**Background**

Cameras and wireless access points on industrial sites are wired back to control cabinets. Installers need a small managed network switch there that also powers those devices through their network cables. The cabinets are crowded, dusty and often stand in the sun.

**Goals**

- Five Gigabit ports for standard RJ45 plugs, facing the cabinet door. Four also power devices, at up to 30 W each (IEEE 802.3at) and at least 50 W together.
- Runs from 12, 24 or 48 V supplies, up to 57 V. Two wired supplies come from above; a third input takes a 5.5 x 2.1 mm adapter plug. Losing one supply must not interrupt service, and the wires stay made up when a switch is exchanged.
- Lamps show each supply, link and powered port. Two settings can be made without a computer. Reset is safe from stray fingers.
- Goes on and off the rail by hand, without tools, at 50 N or less.

**Constraints**

- Rail: EN 60715 top-hat, 35 x 7.5 x 1 mm, horizontal.
- At most 45 mm along the rail, 165 mm high with the supply connection, and 130 mm deep with the rail fastening. At most 500 g.
- Still air of -30 to 60 °C, with 20 mm free on each side. Nothing inside may need cleaning or routine replacement.
- IP30: no opening passes a 2.5 mm probe.
- A hand may push down on the port face with 100 N; a cable may pull it along the rail with 50 N.
- All outer metal within 0.1 ohm of one earth point.
- 4,000 a year. The maker is a metalwork and electronics shop without moulding or casting tools. One person assembles each switch with hand tools.

**Design reasoning**

**Five ports in 45 mm of rail**

Five jacks, 16.5 mm wide at a pitch of 20 mm, make a row 96.5 mm long. It cannot lie along the rail, so the row runs vertically and the board stands edge-on to the rail. The case becomes 38.5 mm along the rail, 136 mm high and 109 mm deep.

Jacks stacked in two columns would allow a case about 80 mm high. Heat decides against it. The switch takes 68 W at 48 V and passes on 60 W, which leaves 8 W inside; on 24 V I estimate 12 W, because the voltage must be stepped up further. Powder-coated metal sheds roughly 14 W/m²K by radiation and still air together. My case has 0.048 m² of skin, so 12 W warms it by 12 / (0.048 x 14) = 18 K. The short case, even at 45 x 80 x 120 mm, has 0.037 m² and runs 23 K above the air. I keep the tall one. A fan or vents would bring in dust and need cleaning, so the case is closed.

**A case that opens for connectors on two faces**

Supplies enter from above and network cables from the front, so connectors pass through two adjoining faces. A one-piece tube with the board slid in from the end would block the supply connectors, which must reach into its side wall. I split the case into a channel-shaped base and a cover, closed by two end plates.

Folded steel of 1 mm over this skin weighs 0.048 m² x 1 mm x 7.85 = 377 g, most of the 500 g, and has no thick paths for heat. Extruded 6063-T6 gives 2 mm walls, screw channels and heat ribs in one section. The channels are slit open, so the die needs no enclosed core there. Both profiles are sawn, drilled, tapped and powder coated; the base's supply wall is also milled. The cover's grooves run along the extrusion, across the rising air in use, so I do not count their surface.

The end plates are 5052-H32 sheet, 1.5 mm thick at the ports and 2.5 mm at the rear, where the rail clip bends it. They are turret punched, tumbled and coated. Twelve M3 screws run into the channels: four at the front and eight at the rear, where the rail fastening pulls. The extra rear channels sit 29.5 mm from the middle, so their screw heads clear the rail clip's ends.

**Two hot spots, two bridges**

The switch chip loses 2 W on the board's upper side. An extruded rib reaching all the way down to it would run into the middle network jack, whose top is 26.8 mm above the underside. The cover's rib therefore ends at 28.9 mm, and a 12 mm square aluminium block, sawn from bar, hangs below it. A 3 mm silicone pad squeezed to 2.4 mm closes the gap: 2 W x 0.0024 / (6 x 0.01²) = 8 K. Two of the board's six standoffs stand 19 mm to either side in height and take the pad's force.

The input diodes and step-up converter shed most of their heat through the board's underside. A T-shaped rib in the base comes up to 8 mm, and a 5 mm pad is squeezed to 4 mm between rib and board. About 3 W crosses it, costing 3 x 0.004 / (6 x 0.032 x 0.012) = 5 K. The rib runs the full length, also under a network jack's leads, so it stays below the insulating film. That film is 0.25 mm polyester, lying on the screw channels with a window for the pad. Pads and film are die cut.

**Three supplies and one bus**

Each input gets its own fuse and diode, so the highest voltage carries the load and a failed or reversed supply is blocked. A four-pole plug takes both wired supplies and pulls off with its wires. The barrel jack is rated 60 V and 5 A. On 12 V, the 50 W asked for and some 12 W of losses would draw 62 / 12 = 5.2 A, so I limit the ports to 30 W together there.

The board is four-layer FR-4, 102 x 127 x 1.6 mm, bought parts soldered on. A two-way DIP switch makes the settings. The reset plunger sits 2.5 mm behind the face, under a 2.2 mm hole. Windows give each connector 0.5 mm of play all round for the coat and the board's position.

**Holding the rail by hand**

A foot with a sliding latch usually needs a screwdriver. I use a one-piece clip with fixed hooks and a spring in the upper one. The upper hook goes over the rail, the case is pushed down and swung in, and the spring lifts it so that the lower hook catches. A 25° wedge there takes up the rail's play.

The clip is extruded 6063-T6, 28 mm wide. A bridge closes the spring's pocket during extrusion and is milled away afterwards. The spring is 0.6 x 3.8 mm stainless 301 wire, formed with two eyes that stand on the pocket's roof; two pins keep it in. I estimate 17 N when seated, against a weight of 4.6 N, and 33 N at release.

**Order of assembly**

Standoffs and earth nut are pressed into the base, then film and lower pad are stuck in. The finished board goes in 4 mm away from the supply wall, with its far edge lifted so as not to drag the pad, and slides its connectors into their windows. It stops 4.5 mm short of the far wall to allow this. Six screws hold it. The cover, with block and pad fitted, comes straight down. Then follow the rear plate with its nuts, the port plate and its warning label, the clip with its spring, the earth screw and the plug.

**Check against the brief**

- Ports: five, up to 30 W on each of four. Gigabit operation is to be tested.
- Shared power: 60 W on 24 and 48 V, to be tested. On 12 V it is 30 W, **missed**; the barrel jack's current sets this. Before release it needs a 60 V jack that carries 6 A in the hot case, with fuses, diodes and converter to match, and a named 12 V adapter to suit, since most with this plug end at 5 A. Whether such a jack fits the window is to be checked.
- Supplies: two wired and one adapter input; running from 12 to 57 V and changeover are to be tested. Where 12 V takes over from 24 or 48 V, ports beyond 30 W together lose power: **missed**, until the stronger 12 V input is in and the ports' total keeps to what it carries. Wires stay in the plug, met.
- Lamps (three for the supplies, two in each jack), two setting levers and a reset behind a 2.2 mm hole: met.
- Size: 38.5 mm along the rail without end stops, 146 mm high with the plug, 118.4 mm deep with the clip and the label. Met, unless the end stops count: 6.5 mm is too little for two. An adapter plug has 29 mm of height above the case, which the named adapter must keep to.
- Mass: 465 g by estimate, to be weighed, since the coat and the board's small parts are not drawn; their weights have to be added up against the 35 g left.
- Rail force: 33 N by estimate, to be tested. Release comes after only 1.65 mm and there is no lock, so a push on the supply plug or a hard knock can open the lower hook for a moment. More travel at this force would overstress a spring of this size. Before release the lower hook needs a hand-worked catch, or a sum of the knock it bears for the buyer to judge. Rail 1.5 mm thick does not enter the 1.4 mm slot.
- Temperature: to be tested, at -30 °C too. At 60 °C the case should reach about 78 °C and the hottest copper about 110 °C, against some 130 °C for the laminate. Warm neighbours 20 mm away would cut the large faces' radiation, so the rise has to be worked out with them. Metal at 78 °C burns a hand that grips it for seconds, so a hot-surface label sits on the port face, beside the jacks, and the instructions ask for gloves, or a wait until the cabinet has cooled as well; in air of 60 °C the case stays too hot to grip even when switched off. Whether gloves suit the buyer is to be asked.
- Upkeep: no fan, filter or vent to clean, met. The supply bus has an electrolytic capacitor, which ages with heat; its life is to be worked out from its rated hours, and tested.
- IP30: the largest free opening into the case is the 2.2 mm reset hole; the standoffs' bores, open from below, are closed by the board's screws. Met.
- 100 N on the port face: met on paper. It acts 113.7 mm from the rail, so 11.4 N·m pulls the upper hook with 325 N across the 35 mm rail. The push also overcomes the spring, an estimated 53 N at its stop, so the lower hook lets go until the hand is lifted, and only the push's own moment keeps the case against the rail. The upper hook's 2 mm web sees about 115 MPa, against a yield of at least 170, and holds. The rear plate sets its thickness by this push: a simple beam sum gives about 350 MPa beside the clip's upper nuts in 1.5 mm sheet and 197 MPa in 2 mm, against a yield near 190. At 2.5 mm it is 350 x (1.5 / 2.5)² = 126 MPa, and the plate holds. For this push the open hook needs no catch, since the same moment presses the case's lower end on the rail with 325 N; that the spring shuts the hook again as the hand lifts is to be tested.
- 50 N along the rail: **missed**. Only friction holds the clip, so two bought end stops come in the box, one for each side; they snap onto the rail by hand and stay there when the switch comes off. Whether they count in the 45 mm is a question to the buyer. The pull also twists the case, with 50 N x 113.7 mm = 5.7 N·m. The rear plate bears this, at about 135 MPa by a like sum. The hooks, 28 mm wide, see 203 N at one edge, and half of that on the lower hook's 25° wedge pushes 47 N against the spring, friction left out, where 33 N releases it. How much of the twist the stops take has to be worked out and tried; if too little, the lower hook must be locked.
- Earth: threads and seats are masked from the coat; 0.1 ohm is to be tested.
- Making: no moulds or castings of our own, met. The standoffs and nuts need a bench press first; the rest goes together with hand tools. The 1.2 mm webs between the lamp holes are thinner than the sheet, the port plate's most delicate spot to punch; if a trial bends them, these holes must be drilled. 4,000 a year is some 16 each working day; the hours this takes are still to be worked out.

The model does not have the stronger 12 V input yet: it still shows the 5 A barrel jack with its fuses, diodes and converter. The two end stops are not in the model or its parts list either.

design.py (build123d, millimetres) builds the pieces and their assembly, and ends with product, the parts list, where each made piece names the folder of its shop programs. Its other words: bodies: what moves as one, the first standing still; joins: how the copies of a body hold; joints: a tree, each at 0 in the pose drawn; holds_by: the pair that keeps a setting, or hand, or load; flexible: thin and springy; stops: copies that meet at the end of a range; order: each copy with the way it comes from, and how far; show: about six seconds of the product at work; stands: false if it is held, hung or bolted down; mounted: what a wall, door or bench holds; comes_out: pulls right out; yearly: how many are made in a year; spec: the ratings, loads, sizes and flows of such a product.

FILE: design.py
"""Five-port industrial Gigabit PoE switch for a DIN rail, lying with its power face toward -y."""
from math import radians, sin, tan

from build123d import *


# Case: two extrusions along x between two end plates
WIDTH, DEPTH, HEIGHT = 108, 136, 38.5
PLATE, CORNER, SEAM_Z, DIE_R = 1.5, 2, 32.7, 0.4
LENGTH, SIDE = WIDTH - 2 * PLATE, DEPTH / 2
REAR_PLATE = 2.5  # a push on the port face bends it beside the clip; it stands out beyond WIDTH by what it is thicker
REAR_X = LENGTH / 2 + REAR_PLATE
FLAT_BAND, GROOVES, GROOVE_PITCH, GROOVE_W = 50, 10, 4.1, 2.5
WALL, GROOVE_DEPTH, GROOVE_ROOT = 2, 2, 1.5
LIP_PLAY = 0.5  # between the cover's lips and the base's walls
BOSS_INSET, BOSS_R, BOSS_SLIT = 5.5, 3, 1.3  # screw channels
BOSS = BOSS_INSET + BOSS_R
RIB_Y = 29.5  # further channels hold the rear plate beside the clip, whose ends leave their screws free
BASE_SCREWS, COVER_SCREWS = ([(way * (SIDE - BOSS_INSET), z) for way in (-1, 1)] for z in (BOSS_INSET, HEIGHT - BOSS_INSET))  # y, z
BASE_RIBS, COVER_RIBS = ([(way * RIB_Y, z) for way in (-1, 1)] for z in (BOSS_INSET, HEIGHT - BOSS_INSET))
PORT_SCREWS = BASE_SCREWS + COVER_SCREWS
REAR_SCREWS = PORT_SCREWS + BASE_RIBS + COVER_RIBS

# M3 fasteners
M3, M3_CORE, M3_CLEAR = 3, 2.5, 3.4
CSK_D, CLINCH_D, NUT_D, NUT_H, NUT_SHANK = 5.5, 4.2, 6.3, 1.5, 1.4
CSK_SCREW_L, CLIP_SCREW_L, PAN_SCREW_L, TAP_DEPTH, TAP_MOUTH = 8, 10, 6, 9, 3.8
WASHER_D, WASHER_T = 6, 0.4

# Board, insulation and heat path
STANDOFF_H, BOARD_T, BOARD_R, BOARD_HOLE = 12, 1.6, 2, 3.2
BOARD_X, BOARD_Y = (-50, 52), (-65.5, 61.5)
BOARD_TOP = STANDOFF_H + BOARD_T
FILM, FILM_T, FILM_HOLE, CUT_R = (96, 128), 0.25, 5.5, 1
CHIP_AT, CHIP_W, CHIP_H = (-22, 0), 10, 0.9
CHIP_POSTS = [(-26.5, y) for y in (-19, 19)]  # they bear the pad's force on either side of the chip
STANDOFFS = [(x, y) for x in (-42, 42) for y in (-56, 56)] + CHIP_POSTS
BLOCK_W, BLOCK_L, PAD_T, PAD_SQUEEZE = 12, 26, 3, 0.6
PAD_Z = BOARD_TOP + CHIP_H - PAD_SQUEEZE
BLOCK_Z = PAD_Z + PAD_T
SEAT_Z = BLOCK_Z + BLOCK_W  # the underside of the cover's middle rib, to which the block is screwed
BLOCK_SCREWS, BLOCK_SCREW_L, SEAT_TAP, SEAT_DRILL = (-8.5, 8.5), 18, 6.8, 7.6
CONVERTER_AT, CONVERTER_PAD = (-22, -44.5), (32, 12)  # under the input diodes and the step-up converter
CONVERTER_PAD_T, CONVERTER_SQUEEZE, PAD_BULGE = 5, 1, 1
SHELF_T, SHELF_Z = 1.5, STANDOFF_H + CONVERTER_SQUEEZE - CONVERTER_PAD_T  # the base's T-rib, on which that pad stands

# Power face; the bodies' sizes are x, y, z
TERMINAL_X, JACK_X, DIP_X, RESET_X, EARTH_X = -21.9, -2.4, 9.9, 20, 30.7
RESET_Z, RESET_HOLE, EARTH_Z = 18.2, 2.2, 18.2
HEADER, JACK, DIP = (22.3, 12, 8.6), (9, 14.4, 11), (6.8, 8, 9.9)
RECESS = 0.3  # of the jack and the DIP switch behind the face
JACK_R = 0.5
WINDOW_R, WINDOW_PLAY = 0.8, 0.5  # play all round for the coat and the scatter of the board's place
WINDOWS = [(x, BOARD_TOP + h / 2, w + 2 * WINDOW_PLAY, h + 2 * WINDOW_PLAY)  # x, z, width, height
           for x, (w, _, h) in ((TERMINAL_X, HEADER), (JACK_X, JACK), (DIP_X, DIP))]

# Pluggable terminal block at the standard pitch of 5.08; heights from the board
POLES, POLE_PITCH = 4, 5.08
POLE_XS = [(k - (POLES - 1) / 2) * POLE_PITCH for k in range(POLES)]
PLUG_W, PLUG_OUT, PLUG_FOOT, PLUG_SHOULDER, PLUG_TOP = 22, 10, 0.4, 10.4, 16
PLUG_LEAN, PLUG_BACK, PLUG_RIM = 0.6, 3, 0.6
ENTRY, ENTRY_Z, ENTRY_DEPTH = (3.8, 6.9), 6.2, 1.6
THROAT, CAGE, CAGE_Z, CAGE_WALL = (3.1, 3.5), (3.5, 4.6, 3.9), 5.4, 0.6
CLAMP_Y, CLAMP_HOLE = -6.1, 3.8
CLAMP_SEAT, CLAMP_HEAD = 13, 2.2
NOSE, NOSE_Z, NOSE_PLAY = (20.2, 8, 6.2), 1.2, 0.1
POLE_PIN, POLE_PIN_Y, POLE_PIN_Z, SOCKET_GRIP = (1, 9, 1), 1.5, 3.8, 0.06

# Barrel jack for the standard 5.5 x 2.1 plug
JACK_AXIS, JACK_BORE, JACK_PIN = 6.5, 6.4, 2
JACK_DEPTH = 9.5

# DIP and reset switches
DIP_PITCH, DIP_SLOT, LEVER_TRAVEL = 2.54, (1.5, 3.7), 1.9
LEVER_PLAY, DIP_SKIN = 0.05, 0.5
LEVER_XS = (-DIP_PITCH / 2, DIP_PITCH / 2)
RESET_BODY, RESET_AXIS, PLUNGER_D, PLUNGER_OUT, RESET_TRAVEL = (7.5, 6.8, 7.4), 4, 3.5, 1.3, 0.25
RESET_Y = -SIDE + WALL + WINDOW_PLAY + PLUNGER_OUT

# Port face: jacks for the RJ45 plug of IEC 60603-7, and a power lamp for each input
PORTS, PORT_PITCH = 5, 20
RJ45, RJ45_MOUTH, RJ45_SILL, RJ45_PITCH = (15.8, 16.5, 13.2), (12.5, 11.9, 6.9), 1.6, 1.02
PORT_YS = [(k - (PORTS - 1) / 2) * PORT_PITCH for k in range(PORTS)]
PORT_WINDOW, PORT_Z = (RJ45[1] + 2 * WINDOW_PLAY, RJ45[2] + 2 * WINDOW_PLAY), BOARD_TOP + RJ45[2] / 2
PEG_IN, PEG_YS, SHIELD_IN, SHIELD_YS = 5.46, (-6.35, 6.35), 8.89, (-8.13, 8.13)
LINK_LAMP, LINK_LAMP_Y, LINK_LAMP_Z, SHELL_RELIEF = (1, 2.8, 2), 5.7, 10.4, (3.5, 1.5)
LAMP_YS, LAMP_AXIS, LAMP_D, LAMP_HOLDER = [-62.8 + 5.2 * k for k in range(3)], 3, 3, (4.6, 4.6, 6)
LAMP_HOLE = LAMP_D + 2 * WINDOW_PLAY
LABEL, LABEL_T, LABEL_Z = (25, 9), 0.1, 33  # the hot-surface label, between the ports and the plate's edge

# The board's larger holes, for the connectors' pegs and leads
PEG_HOLE, LEAD_HOLE, HEADER_HOLE = 3.25, 1.6, 1.4
PEGS = [(WIDTH / 2 - PEG_IN, y + dy) for y in PORT_YS for dy in PEG_YS]
SHIELD_LEADS = [(WIDTH / 2 - SHIELD_IN, y + dy) for y in PORT_YS for dy in SHIELD_YS]
JACK_LEADS = [(JACK_X + dx, dy - SIDE) for dx, dy in ((0, 14), (0, 8), (4.7, 11))]
HEADER_LEADS = [(TERMINAL_X + x, 10 - SIDE) for x in POLE_XS]

# Clip for the 35 x 7.5 x 1 top-hat rail of EN 60715, whose middle lies at y = 0; the 1.5 thick rail does not enter it
RAIL, RAIL_T, POWDER_T = 35, 1, 0.07
CLIP_W, CLIP_OUT, CLIP_WALL, CLIP_NOTCH = 28, 9.3, 1.5, 1.3
CLIP_TOP, CLIP_END, CLIP_Z, HOOK_OUT = -26, 20, HEIGHT / 2, 8.8
CLIP_BACK, CLIP_WEB, SLOT, POCKET, HOOK_LAP, HOOK_RAMP = 4.7, 2, RAIL_T + 0.4, 4.2, 1.5, 1.5
HOOK_Y, BRIDGE = RAIL / 2 - HOOK_LAP, 2.5  # the bridge shuts the pocket for the die, and is milled away
WEDGE_ANGLE, WEDGE_SPARE = 25, 0.8  # the lower slot narrows on past the seated flange
CLIP_SCREWS = [(y, z) for y in (-12, 12) for z in (-9.5, 9.5)]  # from the case's middle

# The clip's spring of flat wire, and the pins that keep it in its pocket
WIRE_T, WIRE_W, ARCH_R, ARCH_ANGLE, EYE_R, EYE_ANGLE, ARM = 0.6, 3.8, 40, 16, 1.85, 176, 11.2
EYE_Y, EYE_Z = CLIP_TOP + CLIP_WEB + WIRE_T / 2 + EYE_R, (ARCH_R + EYE_R) * sin(radians(ARCH_ANGLE))
PIN_D, PIN_L = 2, 8

ON_FLOOR = (Align.CENTER, Align.CENTER, Align.MIN)
FROM_TOP = (Align.CENTER, Align.CENTER, Align.MAX)
FROM_FRONT = (Align.CENTER, Align.MIN, Align.MIN)
FROM_RIGHT = (Align.MAX, Align.CENTER, Align.MIN)


def screw_channel():
    """An extruded channel at the tap's core size, open toward +x."""
    with BuildSketch() as channel:
        Circle(M3_CORE / 2)
        Rectangle(BOSS_R + DIE_R, BOSS_SLIT, align=(Align.MIN, Align.CENTER))
    return channel.sketch


def round_section(section, boss_corner):
    """Rounds a half section's square corners for the die, and its screw boss in full; the chamfer stays crisp."""
    nose = section.vertices().sort_by_distance(boss_corner)[0]
    bevel = section.edges().filter_by(lambda e: (e % 0).X * (e % 0).Y != 0).vertices()
    fillet([v for v in section.vertices() if v.X > 0 and v not in [nose, *bevel]], DIE_R)
    fillet(section.vertices().sort_by_distance(boss_corner)[0], BOSS_R)


def base_section():
    with BuildSketch() as section:
        Polygon((0, 0), (SIDE - CORNER, 0), (SIDE, CORNER), (SIDE, SEAM_Z), (SIDE - WALL, SEAM_Z), (SIDE - WALL, BOSS),
                (SIDE - BOSS, BOSS), (SIDE - BOSS, WALL), (0, WALL), align=None)
        with Locations((RIB_Y, 0)):
            Rectangle(2 * BOSS_R, BOSS, align=(Align.CENTER, Align.MIN))
        round_section(section, (SIDE - BOSS, BOSS))
        with Locations(Location(BASE_SCREWS[1], 135), Location(BASE_RIBS[1], 90)):
            add(screw_channel(), mode=Mode.SUBTRACT)
        mirror(about=Plane.YZ)
        with Locations((CONVERTER_AT[1], SHELF_Z)):
            Rectangle(CONVERTER_PAD[1], SHELF_T, align=(Align.CENTER, Align.MAX))
            Rectangle(SHELF_T, SHELF_Z, align=(Align.CENTER, Align.MAX))
        fillet([v for v in section.vertices() if abs(v.X - CONVERTER_AT[1]) < CONVERTER_PAD[1] / 2 + DIE_R], DIE_R)
    return section.sketch


def cover_section():
    lip, band, under = SIDE - WALL - LIP_PLAY, FLAT_BAND / 2 - WALL, HEIGHT - GROOVE_DEPTH - GROOVE_ROOT
    with BuildSketch() as section:
        Polygon((0, HEIGHT), (0, SEAT_Z), (BOSS_R, SEAT_Z), (BOSS_R, HEIGHT - WALL), (band, HEIGHT - WALL), (band, under),
                (SIDE - BOSS, under), (SIDE - BOSS, HEIGHT - BOSS), (lip, HEIGHT - BOSS), (lip, SEAM_Z), (SIDE, SEAM_Z),
                (SIDE, HEIGHT - CORNER), (SIDE - CORNER, HEIGHT), align=None)
        with Locations([(FLAT_BAND / 2 + k * GROOVE_PITCH, HEIGHT) for k in range(GROOVES)]):
            Rectangle(GROOVE_W, GROOVE_DEPTH, align=(Align.MIN, Align.MAX), mode=Mode.SUBTRACT)
        with Locations((RIB_Y, under)):
            Rectangle(2 * BOSS_R, BOSS - GROOVE_DEPTH - GROOVE_ROOT, align=(Align.CENTER, Align.MAX))
        round_section(section, (SIDE - BOSS, HEIGHT - BOSS))
        with Locations(Location(COVER_SCREWS[1], 225), Location(COVER_RIBS[1], 270)):
            add(screw_channel(), mode=Mode.SUBTRACT)
        mirror(about=Plane.YZ)
    return section.sketch


def clip_section():
    """The clip's back lies on x = 0. The upper hook is extruded shut round the spring's pocket, in which the flange can tilt.
    The lower one has a lead-in ramp, and a wedge that presses the flange on the back as the spring draws it up."""
    upper, lower, lip, notch = -HOOK_Y, HOOK_Y, -CLIP_BACK - SLOT, CLIP_NOTCH - CLIP_OUT
    seat, slope, root = -CLIP_BACK - RAIL_T - 2 * POWDER_T, tan(radians(WEDGE_ANGLE)), RAIL / 2 + WEDGE_SPARE
    with BuildSketch() as section:
        Polygon((0, CLIP_TOP), (0, CLIP_END), (-HOOK_OUT, CLIP_END), (-HOOK_OUT, lower + HOOK_RAMP), (HOOK_RAMP - HOOK_OUT, lower),
                (seat - HOOK_LAP * slope, lower), (seat + WEDGE_SPARE * slope, root), (-CLIP_BACK, root),
                (-CLIP_BACK, upper + BRIDGE), (-CLIP_OUT, upper + BRIDGE), (-CLIP_OUT, upper - CLIP_WALL),
                (notch, upper - CLIP_WALL), (notch, CLIP_TOP + CLIP_WALL), (-CLIP_OUT, CLIP_TOP + CLIP_WALL),
                (-CLIP_OUT, CLIP_TOP), align=None)
        Polygon((lip, CLIP_TOP + CLIP_WEB), (lip + POCKET, CLIP_TOP + CLIP_WEB), (lip + POCKET, upper), (-CLIP_BACK, upper),
                (-CLIP_BACK, upper + BRIDGE - CLIP_WALL), (lip, upper + BRIDGE - CLIP_WALL), align=None, mode=Mode.SUBTRACT)
        fillet(section.vertices(), DIE_R)
    return section.sketch


def at_ends(rear, ports, x):
    """Places on the rear end and on the port end of the case, with z pointing outward."""
    return [Pos(way * x, y, z) * Rot(Y=way * 90) for way, screws in ((-1, rear), (1, ports)) for y, z in screws]


def make_base():
    with BuildPart() as base:
        extrude(Plane.YZ * base_section(), LENGTH / 2, both=True)
        with BuildSketch(Plane.XZ.offset(SIDE)):
            for x, z, w, h in WINDOWS:
                with Locations((x, z)):
                    RectangleRounded(w, h, WINDOW_R)
            with Locations((RESET_X, RESET_Z)):
                Circle(RESET_HOLE / 2)
            with Locations((EARTH_X, EARTH_Z)):
                Circle(CLINCH_D / 2)
        extrude(amount=-WALL, mode=Mode.SUBTRACT)
        with Locations(STANDOFFS):
            Cylinder(CLINCH_D / 2, WALL, align=ON_FLOOR, mode=Mode.SUBTRACT)
        with Locations(at_ends(BASE_SCREWS + BASE_RIBS, BASE_SCREWS, LENGTH / 2)):
            CounterSinkHole(M3 / 2, TAP_MOUTH / 2, TAP_DEPTH, counter_sink_angle=90)
    return base.part


def make_cover():
    with BuildPart() as cover:
        extrude(Plane.YZ * cover_section(), LENGTH / 2, both=True)
        with Locations(at_ends(COVER_SCREWS + COVER_RIBS, COVER_SCREWS, LENGTH / 2)):
            CounterSinkHole(M3 / 2, TAP_MOUTH / 2, TAP_DEPTH, counter_sink_angle=90)
        with Locations([Pos(*CHIP_AT, SEAT_Z) * Pos(x) * Rot(X=180) for x in BLOCK_SCREWS]):
            CounterSinkHole(M3 / 2, TAP_MOUTH / 2, SEAT_TAP, counter_sink_angle=90)
            Hole(M3_CORE / 2, SEAT_DRILL)
    return cover.part


def end_plate(screws, thickness):
    """The blank of both plates, lying flat with its outer face up."""
    with BuildPart() as plate:
        with BuildSketch() as outline:
            Rectangle(DEPTH, HEIGHT, align=(Align.CENTER, Align.MIN))
            chamfer(outline.vertices(), CORNER)
        extrude(amount=thickness)
        with Locations([(y, z, thickness) for y, z in screws]):
            CounterSinkHole(M3_CLEAR / 2, CSK_D / 2, counter_sink_angle=90)
    return plate.part


def make_port_plate():
    with BuildPart() as plate:
        add(end_plate(PORT_SCREWS, PLATE))
        with BuildSketch():
            with Locations([(y, PORT_Z) for y in PORT_YS]):
                Rectangle(*PORT_WINDOW)
            with Locations([(y, BOARD_TOP + LAMP_AXIS) for y in LAMP_YS]):
                Circle(LAMP_HOLE / 2)
        extrude(amount=PLATE, mode=Mode.SUBTRACT)
    return plate.part


def make_rear_plate():
    with BuildPart() as plate:
        add(end_plate(REAR_SCREWS, REAR_PLATE))
        with Locations([(y, CLIP_Z + z) for y, z in CLIP_SCREWS]):
            Hole(CLINCH_D / 2)
    return plate.part


def make_rail_clip():
    with BuildPart() as clip:
        extrude(clip_section(), CLIP_W / 2, both=True)
        with Locations((-CLIP_BACK, -HOOK_Y)):
            Box(CLIP_OUT, 2 * BRIDGE, CLIP_W, align=(Align.MAX, Align.MIN, Align.CENTER), mode=Mode.SUBTRACT)
        with Locations([Pos(-CLIP_BACK, y, z) * Rot(Y=-90) for y, z in CLIP_SCREWS]):
            CounterSinkHole(M3_CLEAR / 2, CSK_D / 2, counter_sink_angle=90)
        with Locations([Pos(0, EYE_Y, z) * Rot(Y=90) for z in (-EYE_Z, EYE_Z)]):
            Hole(PIN_D / 2)
    return clip.part


def spring_path():
    """The middle line of half the spring, from the top of its arch; the eye's centre lies on y = 0."""
    with BuildLine() as path:
        arch = JernArc((0, ARCH_R - EYE_Z / tan(radians(ARCH_ANGLE))), (1, 0), ARCH_R, -ARCH_ANGLE)
        eye = JernArc(arch @ 1, arch % 1, EYE_R, EYE_ANGLE)
        PolarLine(eye @ 1, ARM, direction=eye % 1)
    return path.wire()


def make_clip_spring():
    """Drawn free. It stands on its eyes, so that the arch flexes too. The arms' tips reach 1.5 into the rail's room and
    press it into the lower hook with 17 N, nearly four times the weight. The hook lets go 1.65 further on, at 33 N; after 2.1,
    at 53 N, the rail stops on the eyes. These then bear 1270 MPa, their curvature included, of the wire's 1900."""
    path = spring_path()
    with BuildPart() as spring:
        with BuildSketch(Plane.YZ), Locations(((path @ 0).Y, 0)):
            Rectangle(WIRE_T, WIRE_W)
        sweep(path=path)
        mirror(about=Plane.YZ)
    return spring.part


def make_board():
    with BuildPart() as board:
        with BuildSketch():
            with Locations((sum(BOARD_X) / 2, sum(BOARD_Y) / 2)):
                RectangleRounded(BOARD_X[1] - BOARD_X[0], BOARD_Y[1] - BOARD_Y[0], BOARD_R)
            for d, places in ((BOARD_HOLE, STANDOFFS), (PEG_HOLE, PEGS), (LEAD_HOLE, SHIELD_LEADS + JACK_LEADS), (HEADER_HOLE, HEADER_LEADS)):
                with Locations(places):
                    Circle(d / 2, mode=Mode.SUBTRACT)
        extrude(amount=BOARD_T)
    return board.part


def film_window():
    with BuildSketch() as window, Locations(CONVERTER_AT):
        RectangleRounded(*(size + 2 * PAD_BULGE for size in CONVERTER_PAD), CUT_R)
    return window.sketch


def make_insulating_sheet():
    """It lies on the base's four screw channels, under the board's leads. Its window places the converter's pad."""
    with BuildPart() as film:
        with BuildSketch():
            RectangleRounded(*FILM, CUT_R)
            with Locations(STANDOFFS):
                Circle(FILM_HOLE / 2, mode=Mode.SUBTRACT)
            add(film_window(), mode=Mode.SUBTRACT)
        extrude(amount=FILM_T)
    return film.part


def make_heat_block():
    """It hangs under the cover's middle rib, on bare metal with a film of paste."""
    with BuildPart() as block:
        Box(BLOCK_L, BLOCK_W, BLOCK_W, align=ON_FLOOR)
        with Locations([Pos(x) * Rot(X=180) for x in BLOCK_SCREWS]):
            CounterSinkHole(M3_CLEAR / 2, CSK_D / 2, counter_sink_angle=90)
    return block.part


def make_thermal_pad():
    """It sticks to the block and only lies on the chip, so that it comes off with the cover."""
    with BuildPart() as pad:
        with BuildSketch():
            RectangleRounded(CHIP_W, CHIP_W, CUT_R)
        extrude(amount=PAD_T)
    return pad.part


def make_converter_thermal_pad():
    """Drawn free. It sticks to the base's T-rib, and the board's screws squeeze it."""
    with BuildPart() as pad:
        with BuildSketch():
            RectangleRounded(*CONVERTER_PAD, CUT_R)
        extrude(amount=CONVERTER_PAD_T)
    return pad.part


# Bought parts. Those on the board stand on z = 0 with their face at the origin.

def make_switch_chip():
    with BuildPart() as chip:
        Box(CHIP_W, CHIP_W, CHIP_H, align=ON_FLOOR)
    return chip.part


def make_terminal_header():
    with BuildPart() as header:
        Box(*HEADER, align=FROM_FRONT)
        with Locations((0, 0, NOSE_Z - NOSE_PLAY)):
            Box(NOSE[0] + 2 * NOSE_PLAY, NOSE[1], NOSE[2] + 2 * NOSE_PLAY, align=FROM_FRONT, mode=Mode.SUBTRACT)
        with Locations([(x, POLE_PIN_Y, POLE_PIN_Z) for x in POLE_XS]):
            Box(*POLE_PIN, align=FROM_FRONT, mode=Mode.SUBTRACT)
    return header.part


def make_header_contact():
    with BuildPart() as pin:
        Box(*POLE_PIN, align=FROM_FRONT)
    return pin.part

def make_terminal_plug():
    front, gap = -PLUG_OUT, -0.3
    with BuildPart() as plug:
        with BuildSketch(Plane.YZ):
            Polygon((front, PLUG_FOOT), (gap, PLUG_FOOT), (gap, PLUG_SHOULDER), (-PLUG_BACK, PLUG_SHOULDER + 1),
                    (-PLUG_BACK, PLUG_TOP), (front + PLUG_LEAN, PLUG_TOP), (front, PLUG_SHOULDER), align=None)
        extrude(amount=PLUG_W / 2, both=True)
        with Locations((0, gap, NOSE_Z)):
            Box(NOSE[0], NOSE[1] - gap, NOSE[2], align=FROM_FRONT)
        # Sunk label field, and the seams of the side walls
        with BuildSketch(Plane.YZ):
            with Locations((front, PLUG_SHOULDER)):
                Rectangle(2 * PLUG_LEAN, PLUG_TOP - PLUG_RIM - PLUG_SHOULDER, align=Align.MIN)
        extrude(amount=PLUG_W / 2 - PLUG_RIM, both=True, mode=Mode.SUBTRACT)
        with Locations([(way * (PLUG_W / 2 - PLUG_RIM), front, 0) for way in (-1, 1)]):
            Box(0.2, 2 * PLUG_LEAN, PLUG_SHOULDER, align=FROM_FRONT, mode=Mode.SUBTRACT)
        # Each pole: a wire funnel with a pip, the cage's pocket, the screw's well with its keeper, the socket
        for x in POLE_XS:
            with BuildSketch(Plane.XZ.offset(PLUG_OUT)), Locations((x, ENTRY_Z)):
                Rectangle(*ENTRY)
            with BuildSketch(Plane.XZ.offset(PLUG_OUT - ENTRY_DEPTH)), Locations((x, CAGE_Z)):
                Rectangle(*THROAT)
            loft(mode=Mode.SUBTRACT)
            with Locations((x, front + 0.6, ENTRY_Z + ENTRY[1] / 2 - 0.7)):
                Sphere(0.4)
            with Locations((x, front + ENTRY_DEPTH, CAGE_Z - CAGE[2] / 2)):
                Box(*CAGE, align=FROM_FRONT, mode=Mode.SUBTRACT)
            with Locations((x, CLAMP_Y, PLUG_TOP)):
                CounterBoreHole(M3 / 2, CLAMP_HOLE / 2, PLUG_TOP - CLAMP_SEAT, PLUG_TOP - CAGE_Z)
            with Locations((x, CLAMP_Y, CLAMP_SEAT + CLAMP_HEAD)):
                add(sleeve(CLAMP_HOLE + 0.4, CLAMP_HOLE - 0.6, 0.3))
            with Locations((x, POLE_PIN_Y, POLE_PIN_Z - NOSE_PLAY)):
                Box(POLE_PIN[0] - SOCKET_GRIP, POLE_PIN[1], POLE_PIN[2] + 2 * NOSE_PLAY, align=FROM_FRONT, mode=Mode.SUBTRACT)
    return plug.part


def make_terminal_cage():
    """A folded cage with its wire guard."""
    with BuildPart() as cage:
        Box(*CAGE, align=(Align.CENTER, Align.MIN, Align.CENTER))
        Box(CAGE[0] - 2 * CAGE_WALL, CAGE_WALL, CAGE[2] - 2 * CAGE_WALL, align=(Align.CENTER, Align.MIN, Align.CENTER), mode=Mode.SUBTRACT)
        Box(CAGE[0] - 2 * CAGE_WALL, CAGE_WALL, CAGE[2] / 2, align=FROM_FRONT)
    return cage.part


def make_terminal_screw():
    with BuildPart() as screw:
        Cylinder(M3 / 2 - 0.1, CLAMP_SEAT - CAGE_Z - CAGE[2] / 2, align=FROM_TOP)
        Cylinder(CLAMP_HOLE / 2 - 0.1, CLAMP_HEAD, align=ON_FLOOR)
        with Locations((0, 0, CLAMP_HEAD)):
            Box(CLAMP_HOLE, 0.6, 0.9, align=FROM_TOP, mode=Mode.SUBTRACT)
    return screw.part


def make_barrel_jack():
    with BuildPart() as jack:
        Box(*JACK, align=FROM_FRONT)
        fillet(jack.edges().filter_by(Axis.Y), JACK_R)
        with Locations(Pos(0, 0, JACK_AXIS) * Rot(X=90)):
            Hole(JACK_BORE / 2, JACK_DEPTH)
    return jack.part


def make_jack_pin():
    """The centre pin, standing on its flange at the bottom of the bore."""
    with BuildPart() as pin:
        Cylinder(JACK_PIN / 2, JACK_DEPTH - 1, align=ON_FLOOR)
        fillet(pin.edges().sort_by(Axis.Z)[-1], 0.9)
        Cylinder(1.7, 0.6, align=ON_FLOOR)
    return pin.part


def make_jack_leaf():
    """The bowed sleeve contact, standing on the bottom of the bore."""
    with BuildPart() as leaf:
        with BuildSketch(Plane.YZ):
            with BuildLine():
                ThreePointArc((-2.8, 0), (-2.5, 4), (-2.8, 8))
                Line((-2.8, 8), (-3.05, 8))
                ThreePointArc((-3.05, 8), (-2.75, 4), (-3.05, 0))
                Line((-3.05, 0), (-2.8, 0))
            make_face()
        extrude(amount=0.9, both=True)
    return leaf.part


def make_dip_switch():
    with BuildPart() as body:
        Box(*DIP, align=FROM_FRONT)
        with Locations([(x, 0, (DIP[2] - DIP_SLOT[1]) / 2) for x in LEVER_XS]):
            Box(DIP_SLOT[0], DIP_SKIN, DIP_SLOT[1], align=FROM_FRONT, mode=Mode.SUBTRACT)
            with Locations((0, DIP_SKIN, -LEVER_TRAVEL - 0.3)):
                Box(DIP_SLOT[0], 1, DIP_SLOT[1] + 2 * LEVER_TRAVEL + 0.6, align=FROM_FRONT, mode=Mode.SUBTRACT)
    return body.part


def make_dip_lever():
    """A knob on a slider that fills the slot; z = 0 is the slot's lower end."""
    width = DIP_SLOT[0] - 2 * LEVER_PLAY
    with BuildPart() as lever:
        with Locations((0, DIP_SKIN + LEVER_PLAY, -LEVER_TRAVEL)):
            Box(width, 1 - 2 * LEVER_PLAY, DIP_SLOT[1] + LEVER_TRAVEL, align=FROM_FRONT)
        with Locations((0, -1, 0)):
            Box(width, 2 - LEVER_PLAY, DIP_SLOT[1] - LEVER_TRAVEL, align=FROM_FRONT)
    return lever.part


def make_reset_switch():
    with BuildPart() as body:
        Box(*RESET_BODY, align=FROM_FRONT)
        with Locations(Pos(0, 0, RESET_AXIS) * Rot(X=90)):
            Hole(PLUNGER_D / 2 + LEVER_PLAY, PLUNGER_OUT + RESET_TRAVEL)
    return body.part


def make_reset_plunger():
    with BuildPart() as plunger:
        Cylinder(PLUNGER_D / 2, 2 * PLUNGER_OUT)
    return plunger.part


def make_network_jack():
    """Latch up: two pegs, the plug's mouth, the latch's two steps, eight contacts and the lamps' pockets.
    The shell's rear wall ends above the board, clear of the lamps' leads."""
    with BuildPart() as jack:
        Box(*RJ45, align=FROM_RIGHT)
        with Locations([(-PEG_IN, y) for y in PEG_YS]):
            Cylinder(PEG_HOLE / 2 - 0.1, 3, align=FROM_TOP)
        with Locations((0, 0, RJ45_SILL)):
            Box(*RJ45_MOUTH, align=FROM_RIGHT, mode=Mode.SUBTRACT)
            Box(RJ45_MOUTH[0], 6.3, 8.5, align=FROM_RIGHT, mode=Mode.SUBTRACT)
            Box(RJ45_MOUTH[0], 4.1, 10, align=FROM_RIGHT, mode=Mode.SUBTRACT)
        with Locations((-4, 0, RJ45_SILL)), GridLocations(1, RJ45_PITCH, 1, 8):
            Box(RJ45_MOUTH[0] - 4, 0.45, 0.8, align=FROM_RIGHT)
        with Locations([(0, y, LINK_LAMP_Z) for y in (-LINK_LAMP_Y, LINK_LAMP_Y)]):
            Box(*LINK_LAMP, align=FROM_RIGHT, mode=Mode.SUBTRACT)
        with Locations((SHELL_RELIEF[0] - RJ45[0], 0)):
            Box(SHELL_RELIEF[0], RJ45[1], SHELL_RELIEF[1], align=FROM_RIGHT, mode=Mode.SUBTRACT)
    return jack.part


def make_link_lamp():
    with BuildPart() as lamp:
        Box(*LINK_LAMP, align=FROM_RIGHT)
    return lamp.part


def make_poe_lamp():
    return make_link_lamp()


def make_power_lamp():
    with BuildPart() as lamp:
        with Locations(Pos(0, 0, LAMP_AXIS) * Rot(Y=90)):
            Cylinder(LAMP_D / 2, 2, align=ON_FLOOR)
        fillet(lamp.edges().sort_by(Axis.X)[-1], 1.2)
        Box(*LAMP_HOLDER, align=FROM_RIGHT)
    return lamp.part


def cross_recess(top):
    """The room for a size 1 cross-head driver."""
    with BuildPart() as recess:
        with Locations((0, 0, top)):
            Cone(0.5, 1.9, 1.6, align=FROM_TOP)
        with BuildSketch():
            Rectangle(CSK_D, 1)
            Rectangle(1, CSK_D)
            Rectangle(1.9, 1.9, rotation=45)
        extrude(amount=CSK_D, both=True, mode=Mode.INTERSECT)
    return recess.part


def make_countersunk_screw(length=CSK_SCREW_L):
    with BuildPart() as screw:
        Cylinder(M3 / 2, length, align=FROM_TOP)
        Cone(M3 / 2, CSK_D / 2, (CSK_D - M3) / 2, align=FROM_TOP)
        add(cross_recess(0), mode=Mode.SUBTRACT)
    return screw.part


def make_pan_screw():
    head_d, head_h = 5.6, 2.4
    with BuildPart() as screw:
        Cylinder(head_d / 2, head_h, align=ON_FLOOR)
        fillet(screw.edges().sort_by(Axis.Z)[-1], 1.2)
        Cylinder(M3 / 2, PAN_SCREW_L, align=FROM_TOP)
        add(cross_recess(head_h), mode=Mode.SUBTRACT)
    return screw.part


def sleeve(outside, bore, height):
    with BuildPart() as ring:
        Cylinder(outside / 2, height, align=ON_FLOOR)
        Hole(bore / 2)
    return ring.part


def make_earth_washer():
    return sleeve(WASHER_D, 3.2, WASHER_T)


def make_standoff():
    return sleeve(CLINCH_D, M3, STANDOFF_H)


def make_spring_pin():
    return sleeve(PIN_D, 1.2, PIN_L)


def make_warning_label():
    with BuildPart() as label:
        with BuildSketch():
            RectangleRounded(*LABEL, CUT_R)
        extrude(amount=LABEL_T)
    return label.part


def make_clinch_nut():
    with BuildPart() as nut:
        Cylinder(NUT_D / 2, NUT_H, align=ON_FLOOR)
        Cylinder(CLINCH_D / 2, NUT_SHANK, align=FROM_TOP)
        Cylinder(CLINCH_D / 2 + 0.05, NUT_SHANK / 2, align=FROM_TOP)
        Hole(M3 / 2)
    return nut.part


if __name__ == "__main__":
    terminal, jack = Pos(TERMINAL_X, -SIDE, BOARD_TOP), Pos(JACK_X, RECESS - SIDE, BOARD_TOP)
    bore_floor = jack * Pos(0, JACK_DEPTH, JACK_AXIS) * Rot(X=90)
    dip, clip = Pos(DIP_X, RECESS - SIDE, BOARD_TOP), Pos(-REAR_X, 0, CLIP_Z)
    earth, ports = Pos(EARTH_X, -SIDE, EARTH_Z) * Rot(X=90), [Pos(WIDTH / 2, y, BOARD_TOP) for y in PORT_YS]
    countersunk, pan, nut = make_countersunk_screw(), make_pan_screw(), make_clinch_nut()
    assembly = Compound(children=[
        make_base(),  # Base-1
        make_cover(),  # Cover-1
        Plane.YZ.offset(LENGTH / 2).location * make_port_plate(),  # Port plate-1
        Rot(Z=180) * Plane.YZ.offset(LENGTH / 2).location * make_rear_plate(),  # Rear plate-1
        *[place * countersunk for place in at_ends(REAR_SCREWS, [], REAR_X) + at_ends([], PORT_SCREWS, WIDTH / 2)],  # Case screw
        Plane.YZ.offset(WIDTH / 2).location * Pos(0, LABEL_Z) * make_warning_label(),  # Warning label-1
        clip * make_rail_clip(),  # Rail clip-1
        clip * Pos(POCKET / 2 - CLIP_BACK - SLOT, EYE_Y) * Rot(Y=90) * make_clip_spring(),  # Clip spring-1
        *[clip * Pos(0, EYE_Y, z) * Rot(Y=-90) * make_spring_pin() for z in (-EYE_Z, EYE_Z)],  # Spring pin
        *[clip * Pos(-CLIP_BACK, y, z) * Rot(Y=-90) * make_countersunk_screw(CLIP_SCREW_L) for y, z in CLIP_SCREWS],  # Clip screw
        *[clip * Pos(REAR_PLATE, y, z) * Rot(Y=90) * nut for y, z in CLIP_SCREWS],  # Clip nut
        earth * Pos(Z=-WALL) * Rot(X=180) * nut,  # Earth nut-1
        earth * make_earth_washer(),  # Earth washer-1
        earth * Pos(Z=WASHER_T) * Rot(Z=-20) * pan,  # Earth screw-1
        *[Pos(x, y) * make_standoff() for x, y in STANDOFFS],  # Standoff
        Pos(Z=BOSS) * make_insulating_sheet(),  # Insulating sheet-1
        Pos(*CONVERTER_AT, SHELF_Z) * make_converter_thermal_pad(),  # Converter thermal pad-1
        Pos(Z=STANDOFF_H) * make_board(),  # Board-1
        *[Pos(x, y, BOARD_TOP) * pan for x, y in STANDOFFS],  # Board screw
        Pos(*CHIP_AT, BOARD_TOP) * make_switch_chip(),  # Switch chip-1
        Pos(*CHIP_AT, BLOCK_Z) * make_heat_block(),  # Heat block-1
        *[Pos(*CHIP_AT, BLOCK_Z) * Pos(x) * Rot(X=180) * make_countersunk_screw(BLOCK_SCREW_L) for x in BLOCK_SCREWS],  # Block screw
        Pos(*CHIP_AT, PAD_Z) * make_thermal_pad(),  # Thermal pad-1
        terminal * make_terminal_header(),  # Terminal header-1
        *[terminal * Pos(x, POLE_PIN_Y, POLE_PIN_Z) * make_header_contact() for x in POLE_XS],  # Header contact
        terminal * make_terminal_plug(),  # Terminal plug-1
        *[terminal * Pos(x, ENTRY_DEPTH - PLUG_OUT, CAGE_Z) * make_terminal_cage() for x in POLE_XS],  # Terminal cage
        *[terminal * Pos(x, CLAMP_Y, CLAMP_SEAT) * make_terminal_screw() for x in POLE_XS],  # Terminal screw
        jack * make_barrel_jack(),  # Barrel jack-1
        bore_floor * make_jack_pin(),  # Jack pin-1
        bore_floor * make_jack_leaf(),  # Jack leaf-1
        dip * make_dip_switch(),  # DIP switch-1
        *[dip * Pos(x, 0, (DIP[2] - DIP_SLOT[1]) / 2) * make_dip_lever() for x in LEVER_XS],  # DIP lever
        Pos(RESET_X, RESET_Y, BOARD_TOP) * make_reset_switch(),  # Reset switch-1
        Pos(RESET_X, RESET_Y, BOARD_TOP + RESET_AXIS) * Rot(X=90) * make_reset_plunger(),  # Reset plunger-1
        *[port * make_network_jack() for port in ports],  # Network jack
        *[port * Pos(0, LINK_LAMP_Y, LINK_LAMP_Z) * make_link_lamp() for port in ports],  # Link lamp
        *[port * Pos(0, -LINK_LAMP_Y, LINK_LAMP_Z) * make_poe_lamp() for port in ports],  # PoE lamp
        *[Pos(BOARD_X[1], y, BOARD_TOP) * make_power_lamp() for y in LAMP_YS],  # Power lamp
    ])


def copies(name, count, first=1):
    return [f"{name}-{k}" for k in range(first, first + count)]


def bought(name, finish, material, grams, **more):
    return {"bought": name, "finish": finish, "material": material, "grams": grams, **more}


def countersunk_screw(length):
    return bought(f"cross-recessed countersunk screw M3x{length}, low head 5.5 x 1.25, with locking patch", "blackened steel", "steel", length / 16,
                  threads=[{"male": True, "d": M3, "pitch": 0.5, "from": [0, 0, (M3 - CSK_D) / 2], "to": [0, 0, -length]}])


COAT, GREEN, BLACK = "#3a3a3c paint", "#5fd68c plastic", "black plastic"
HEADER_UNIT = "right-angle terminal header, 4 poles, pitch 5.08, 300 V 12 A"
PLUG_UNIT = "screw terminal plug, 4 poles, pitch 5.08, 300 V 12 A"
JACK_UNIT = "barrel jack 5.5 x 2.1 for boards, 60 V 5 A"
DIP_UNIT = "right-angle DIP switch, 2 ways, with detents"
RESET_UNIT = "right-angle tactile switch with snap dome"
PORT_UNIT = "shielded RJ45 jack with a green and a yellow LED, anodes at 10 and 12"
CLINCH_NUT = bought("self-clinching nut M3, shank 1.4", "zinc steel", "steel", 0.4, threads=[
    {"male": False, "d": M3, "pitch": 0.5, "from": [0, 0, NUT_H], "to": [0, 0, -NUT_SHANK]}])
PLUG = ["Terminal plug-1", *copies("Terminal cage", POLES), *copies("Terminal screw", POLES)]
SOLDERED = ["Switch chip-1", "Terminal header-1", "Barrel jack-1", "DIP switch-1", "Reset switch-1",
            *copies("Power lamp", len(LAMP_YS)), *copies("Network jack", PORTS)]
UP, DOWN, LEFT, RIGHT, FRONT, BACK = [0, 0, 1], [0, 0, -1], [-1, 0, 0], [1, 0, 0], [0, -1, 0], [0, 1, 0]

product = {
    "name": "Industrial five-port Gigabit PoE switch",
    "yearly": 4000,
    "pieces": {
        "Base": {"folder": "base", "material": "aluminium 6063-T6", "finish": COAT},
        "Cover": {"folder": "cover", "material": "aluminium 6063-T6", "finish": COAT},
        "Port plate": {"folder": "port_plate", "material": "aluminium 5052-H32", "finish": COAT},
        "Rear plate": {"folder": "rear_plate", "material": "aluminium 5052-H32", "finish": COAT},
        "Rail clip": {"folder": "rail_clip", "material": "aluminium 6063-T6", "finish": COAT},
        "Clip spring": {"folder": "clip_spring", "material": "stainless spring steel 301", "finish": "stainless steel", "flexible": True},
        "Board": {"folder": "board", "material": "FR4", "finish": "green plastic"},  # solder mask
        "Insulating sheet": {"folder": "insulating_sheet", "material": "PET", "finish": "white plastic"},
        "Heat block": {"folder": "heat_block", "material": "aluminium 6063-T6", "finish": "aluminium"},
        "Thermal pad": {"folder": "thermal_pad", "material": "silicone", "finish": "#8fa6c0 plastic"},  # soft gap filler, 6 W/mK
        "Converter thermal pad": {"folder": "converter_thermal_pad", "material": "silicone", "finish": "#8fa6c0 plastic"},  # the same filler
        "Case screw": countersunk_screw(CSK_SCREW_L),
        "Clip screw": countersunk_screw(CLIP_SCREW_L),
        "Block screw": countersunk_screw(BLOCK_SCREW_L),
        "Board screw": {"bought": "ISO7045 M3x6 with locking patch"},
        "Earth screw": {"bought": "ISO7045 M3x6", "finish": "nickel"},
        "Earth washer": bought("DIN 6797 J toothed lock washer M3", "nickel", "steel", 0.06),
        "Earth nut": CLINCH_NUT,
        "Clip nut": CLINCH_NUT,
        "Standoff": {"bought": "STANDOFF M3x12"},
        "Spring pin": bought("ISO 8752 spring pin 2 x 8", "stainless steel", "stainless steel", 0.1),
        "Warning label": bought("polyester label 25 x 9 with the hot-surface sign ISO 7010 W017", "#f0c030 plastic", "PET", 0.03),
        # A bought unit is drawn from outside, without its leads, and each part is given its main material only
        "Switch chip": bought("five-port Gigabit switch chip, QFN-88, 2 W", BLACK, "epoxy", 0.3),
        "Terminal header": bought(HEADER_UNIT, GREEN, "PA6", 1.6),
        "Header contact": bought(HEADER_UNIT, "nickel", "brass", 0.08),
        "Terminal plug": bought(PLUG_UNIT, GREEN, "PA6", 3.5),
        "Terminal cage": bought(PLUG_UNIT, "nickel", "brass", 0.3),
        "Terminal screw": bought(PLUG_UNIT, "zinc steel", "steel", 0.4),
        "Barrel jack": bought(JACK_UNIT, BLACK, "PBT", 1.2),
        "Jack pin": bought(JACK_UNIT, "nickel", "brass", 0.3),
        "Jack leaf": bought(JACK_UNIT, "nickel", "phosphor bronze", 0.03),
        "DIP switch": bought(DIP_UNIT, "#f03c55 plastic", "PBT", 0.7),
        "DIP lever": bought(DIP_UNIT, "white plastic", "PBT", 0.02),
        "Reset switch": bought(RESET_UNIT, BLACK, "PA6", 0.5),
        "Reset plunger": bought(RESET_UNIT, BLACK, "PA6", 0.03),
        "Network jack": bought(PORT_UNIT, "nickel", "brass", 4, inside=BLACK),
        "Link lamp": bought(PORT_UNIT, "#40e060 plastic", "epoxy", 0.02),
        "PoE lamp": bought(PORT_UNIT, "#f0c030 plastic", "epoxy", 0.02),
        "Power lamp": bought("LED 3 mm, green and red back to back, in a right-angle holder", "#40e060 plastic", "epoxy", 0.3),
    },
    "bodies": {"case": ["Base-1"], "plug": PLUG, "loop lever": ["DIP lever-1"], "VLAN lever": ["DIP lever-2"],
               "plunger": ["Reset plunger-1"]},
    "joins": [
        *[[part, "Board-1", "solder"] for part in SOLDERED],
        # Nuts and standoffs are self-clinching: the sheet flows into a groove under their knurl
        *[[part, "Base-1", "press"] for part in ["Earth nut-1", *copies("Standoff", len(STANDOFFS))]],
        *[[nut, "Rear plate-1", "press"] for nut in copies("Clip nut", 4)],
        *[[pin, "Rail clip-1", "press"] for pin in copies("Spring pin", 2)],  # slit pins, 0.3 larger when free
        # Pads, film and label are self-adhesive
        ["Thermal pad-1", "Heat block-1", "glue"],
        ["Converter thermal pad-1", "Base-1", "glue"],
        ["Insulating sheet-1", "Base-1", "glue"],
        ["Warning label-1", "Port plate-1", "glue"],
    ],
    "joints": [
        {"name": "unplug", "type": "slide", "on": "case", "moves": "plug", "at": [TERMINAL_X, -SIDE, BOARD_TOP + HEADER[2] / 2],
         "axis": FRONT, "range": [0, 2 * NOSE[1]], "comes_out": True,
         "holds_by": ["Terminal plug-1", "Header contact-1"]},  # by sprung sockets and moulded catches, drawn as a tight fit
        *[{"name": name, "type": "slide", "on": "case", "moves": f"{name} lever", "at": [DIP_X + x, -SIDE, BOARD_TOP + DIP[2] / 2],
           "axis": UP, "range": [0, LEVER_TRAVEL], "holds_by": [lever, "DIP switch-1"]}
          for name, x, lever in zip(("loop", "VLAN"), LEVER_XS, copies("DIP lever", 2))],
        {"name": "reset", "type": "slide", "on": "case", "moves": "plunger", "at": [RESET_X, RESET_Y, BOARD_TOP + RESET_AXIS],
         "axis": BACK, "range": [0, RESET_TRAVEL]},  # the dome in the switch returns it
    ],
    "stops": [
        {"joint": "unplug", "at": 0, "between": ["Terminal plug-1", "Terminal header-1"]},
        *[{"joint": name, "at": at, "between": [lever, "DIP switch-1"]}
          for name, lever in zip(("loop", "VLAN"), copies("DIP lever", 2)) for at in (0, LEVER_TRAVEL)],
        {"joint": "reset", "at": RESET_TRAVEL, "between": ["Reset plunger-1", "Reset switch-1"]},
    ],

    "order": [
        {"put": ["Base-1"]},
        {"put": copies("Standoff", len(STANDOFFS)), "from": DOWN, "travel": 20},
        {"put": ["Earth nut-1"], "from": BACK, "travel": 10},
        {"put": ["Insulating sheet-1"], "from": UP, "travel": 40},
        {"put": ["Converter thermal pad-1"], "from": UP, "travel": 40},
        {"group": "main board", "steps": [
            {"put": ["Board-1"]},
            {"put": ["Switch chip-1", *copies("Power lamp", len(LAMP_YS))], "from": UP, "travel": 15},
            {"put": ["Terminal header-1", *copies("Header contact", POLES)], "from": UP, "travel": 15},
            {"put": ["Barrel jack-1", "Jack pin-1", "Jack leaf-1"], "from": UP, "travel": 15},
            {"put": ["DIP switch-1", *copies("DIP lever", 2)], "from": UP, "travel": 15},
            {"put": ["Reset switch-1", "Reset plunger-1"], "from": UP, "travel": 15},
            *[{"put": list(port), "from": UP, "travel": 15}
              for port in zip(copies("Network jack", PORTS), copies("Link lamp", PORTS), copies("PoE lamp", PORTS))]]},
        {"put": ["@main board"], "path": [[0, 4, 0], [0, 0, 40]]},
        {"put": copies("Board screw", len(STANDOFFS)), "from": UP, "travel": 30},
        {"group": "cover", "steps": [
            {"put": ["Cover-1"]},
            {"put": ["Heat block-1"], "from": DOWN, "travel": 15},
            {"put": copies("Block screw", 2), "from": DOWN, "travel": 25},
            {"put": ["Thermal pad-1"], "from": DOWN, "travel": 10}]},
        {"put": ["@cover"], "from": UP, "travel": 30},
        {"group": "rear", "steps": [{"put": ["Rear plate-1"]}, {"put": copies("Clip nut", 4), "from": RIGHT, "travel": 10}]},
        {"put": ["@rear"], "from": LEFT, "travel": 20},
        {"put": copies("Case screw", 8), "from": LEFT, "travel": 15},
        {"put": ["Port plate-1"], "from": RIGHT, "travel": 20},
        {"put": copies("Case screw", 4, first=9), "from": RIGHT, "travel": 15},
        {"put": ["Warning label-1"], "from": RIGHT, "travel": 10},
        {"group": "clip", "steps": [
            {"put": ["Rail clip-1"]},
            {"put": ["Clip spring-1"], "from": UP, "travel": 30},
            {"put": copies("Spring pin", 2), "from": RIGHT, "travel": 12}]},
        {"put": ["@clip"], "from": LEFT, "travel": 20},
        {"put": copies("Clip screw", 4), "from": LEFT, "travel": 15},
        {"put": ["Earth washer-1"], "from": FRONT, "travel": 10},
        {"put": ["Earth screw-1"], "from": FRONT, "travel": 15},
        {"put": PLUG, "from": FRONT, "travel": 20},
    ],
    "show": [
        {"move": {"unplug": 14}, "seconds": 1},
        {"move": {"loop": LEVER_TRAVEL}, "seconds": 0.6},
        {"move": {"VLAN": LEVER_TRAVEL}, "seconds": 0.6},
        {"move": {"unplug": 0}, "seconds": 1},
        {"light": True, "seconds": 1.5},
        {"move": {"reset": RESET_TRAVEL}, "seconds": 0.6},
        {"move": {"reset": 0}, "seconds": 0.6},
    ],
    "stands": False, "mounted": ["Rail clip-1"],  # in use it hangs on its rail, with the power face up
    "spec": {"size": [REAR_X + WIDTH / 2 + LABEL_T + CLIP_OUT, DEPTH + PLUG_OUT, HEIGHT], "grams": 465, "ip": 30,
             "volts": 48, "watts": 68,  # it takes 12, 24 or 48 V, up to 57; 60 W of these go out through the ports (30 W at 12 V)
             "loads": [{"on": "Port plate-1", "newtons": 100, "way": BACK},  # a hand that pushes it down on the rail
                       {"on": "Port plate-1", "newtons": 50, "way": UP}]},  # a cable pulled along the rail
}
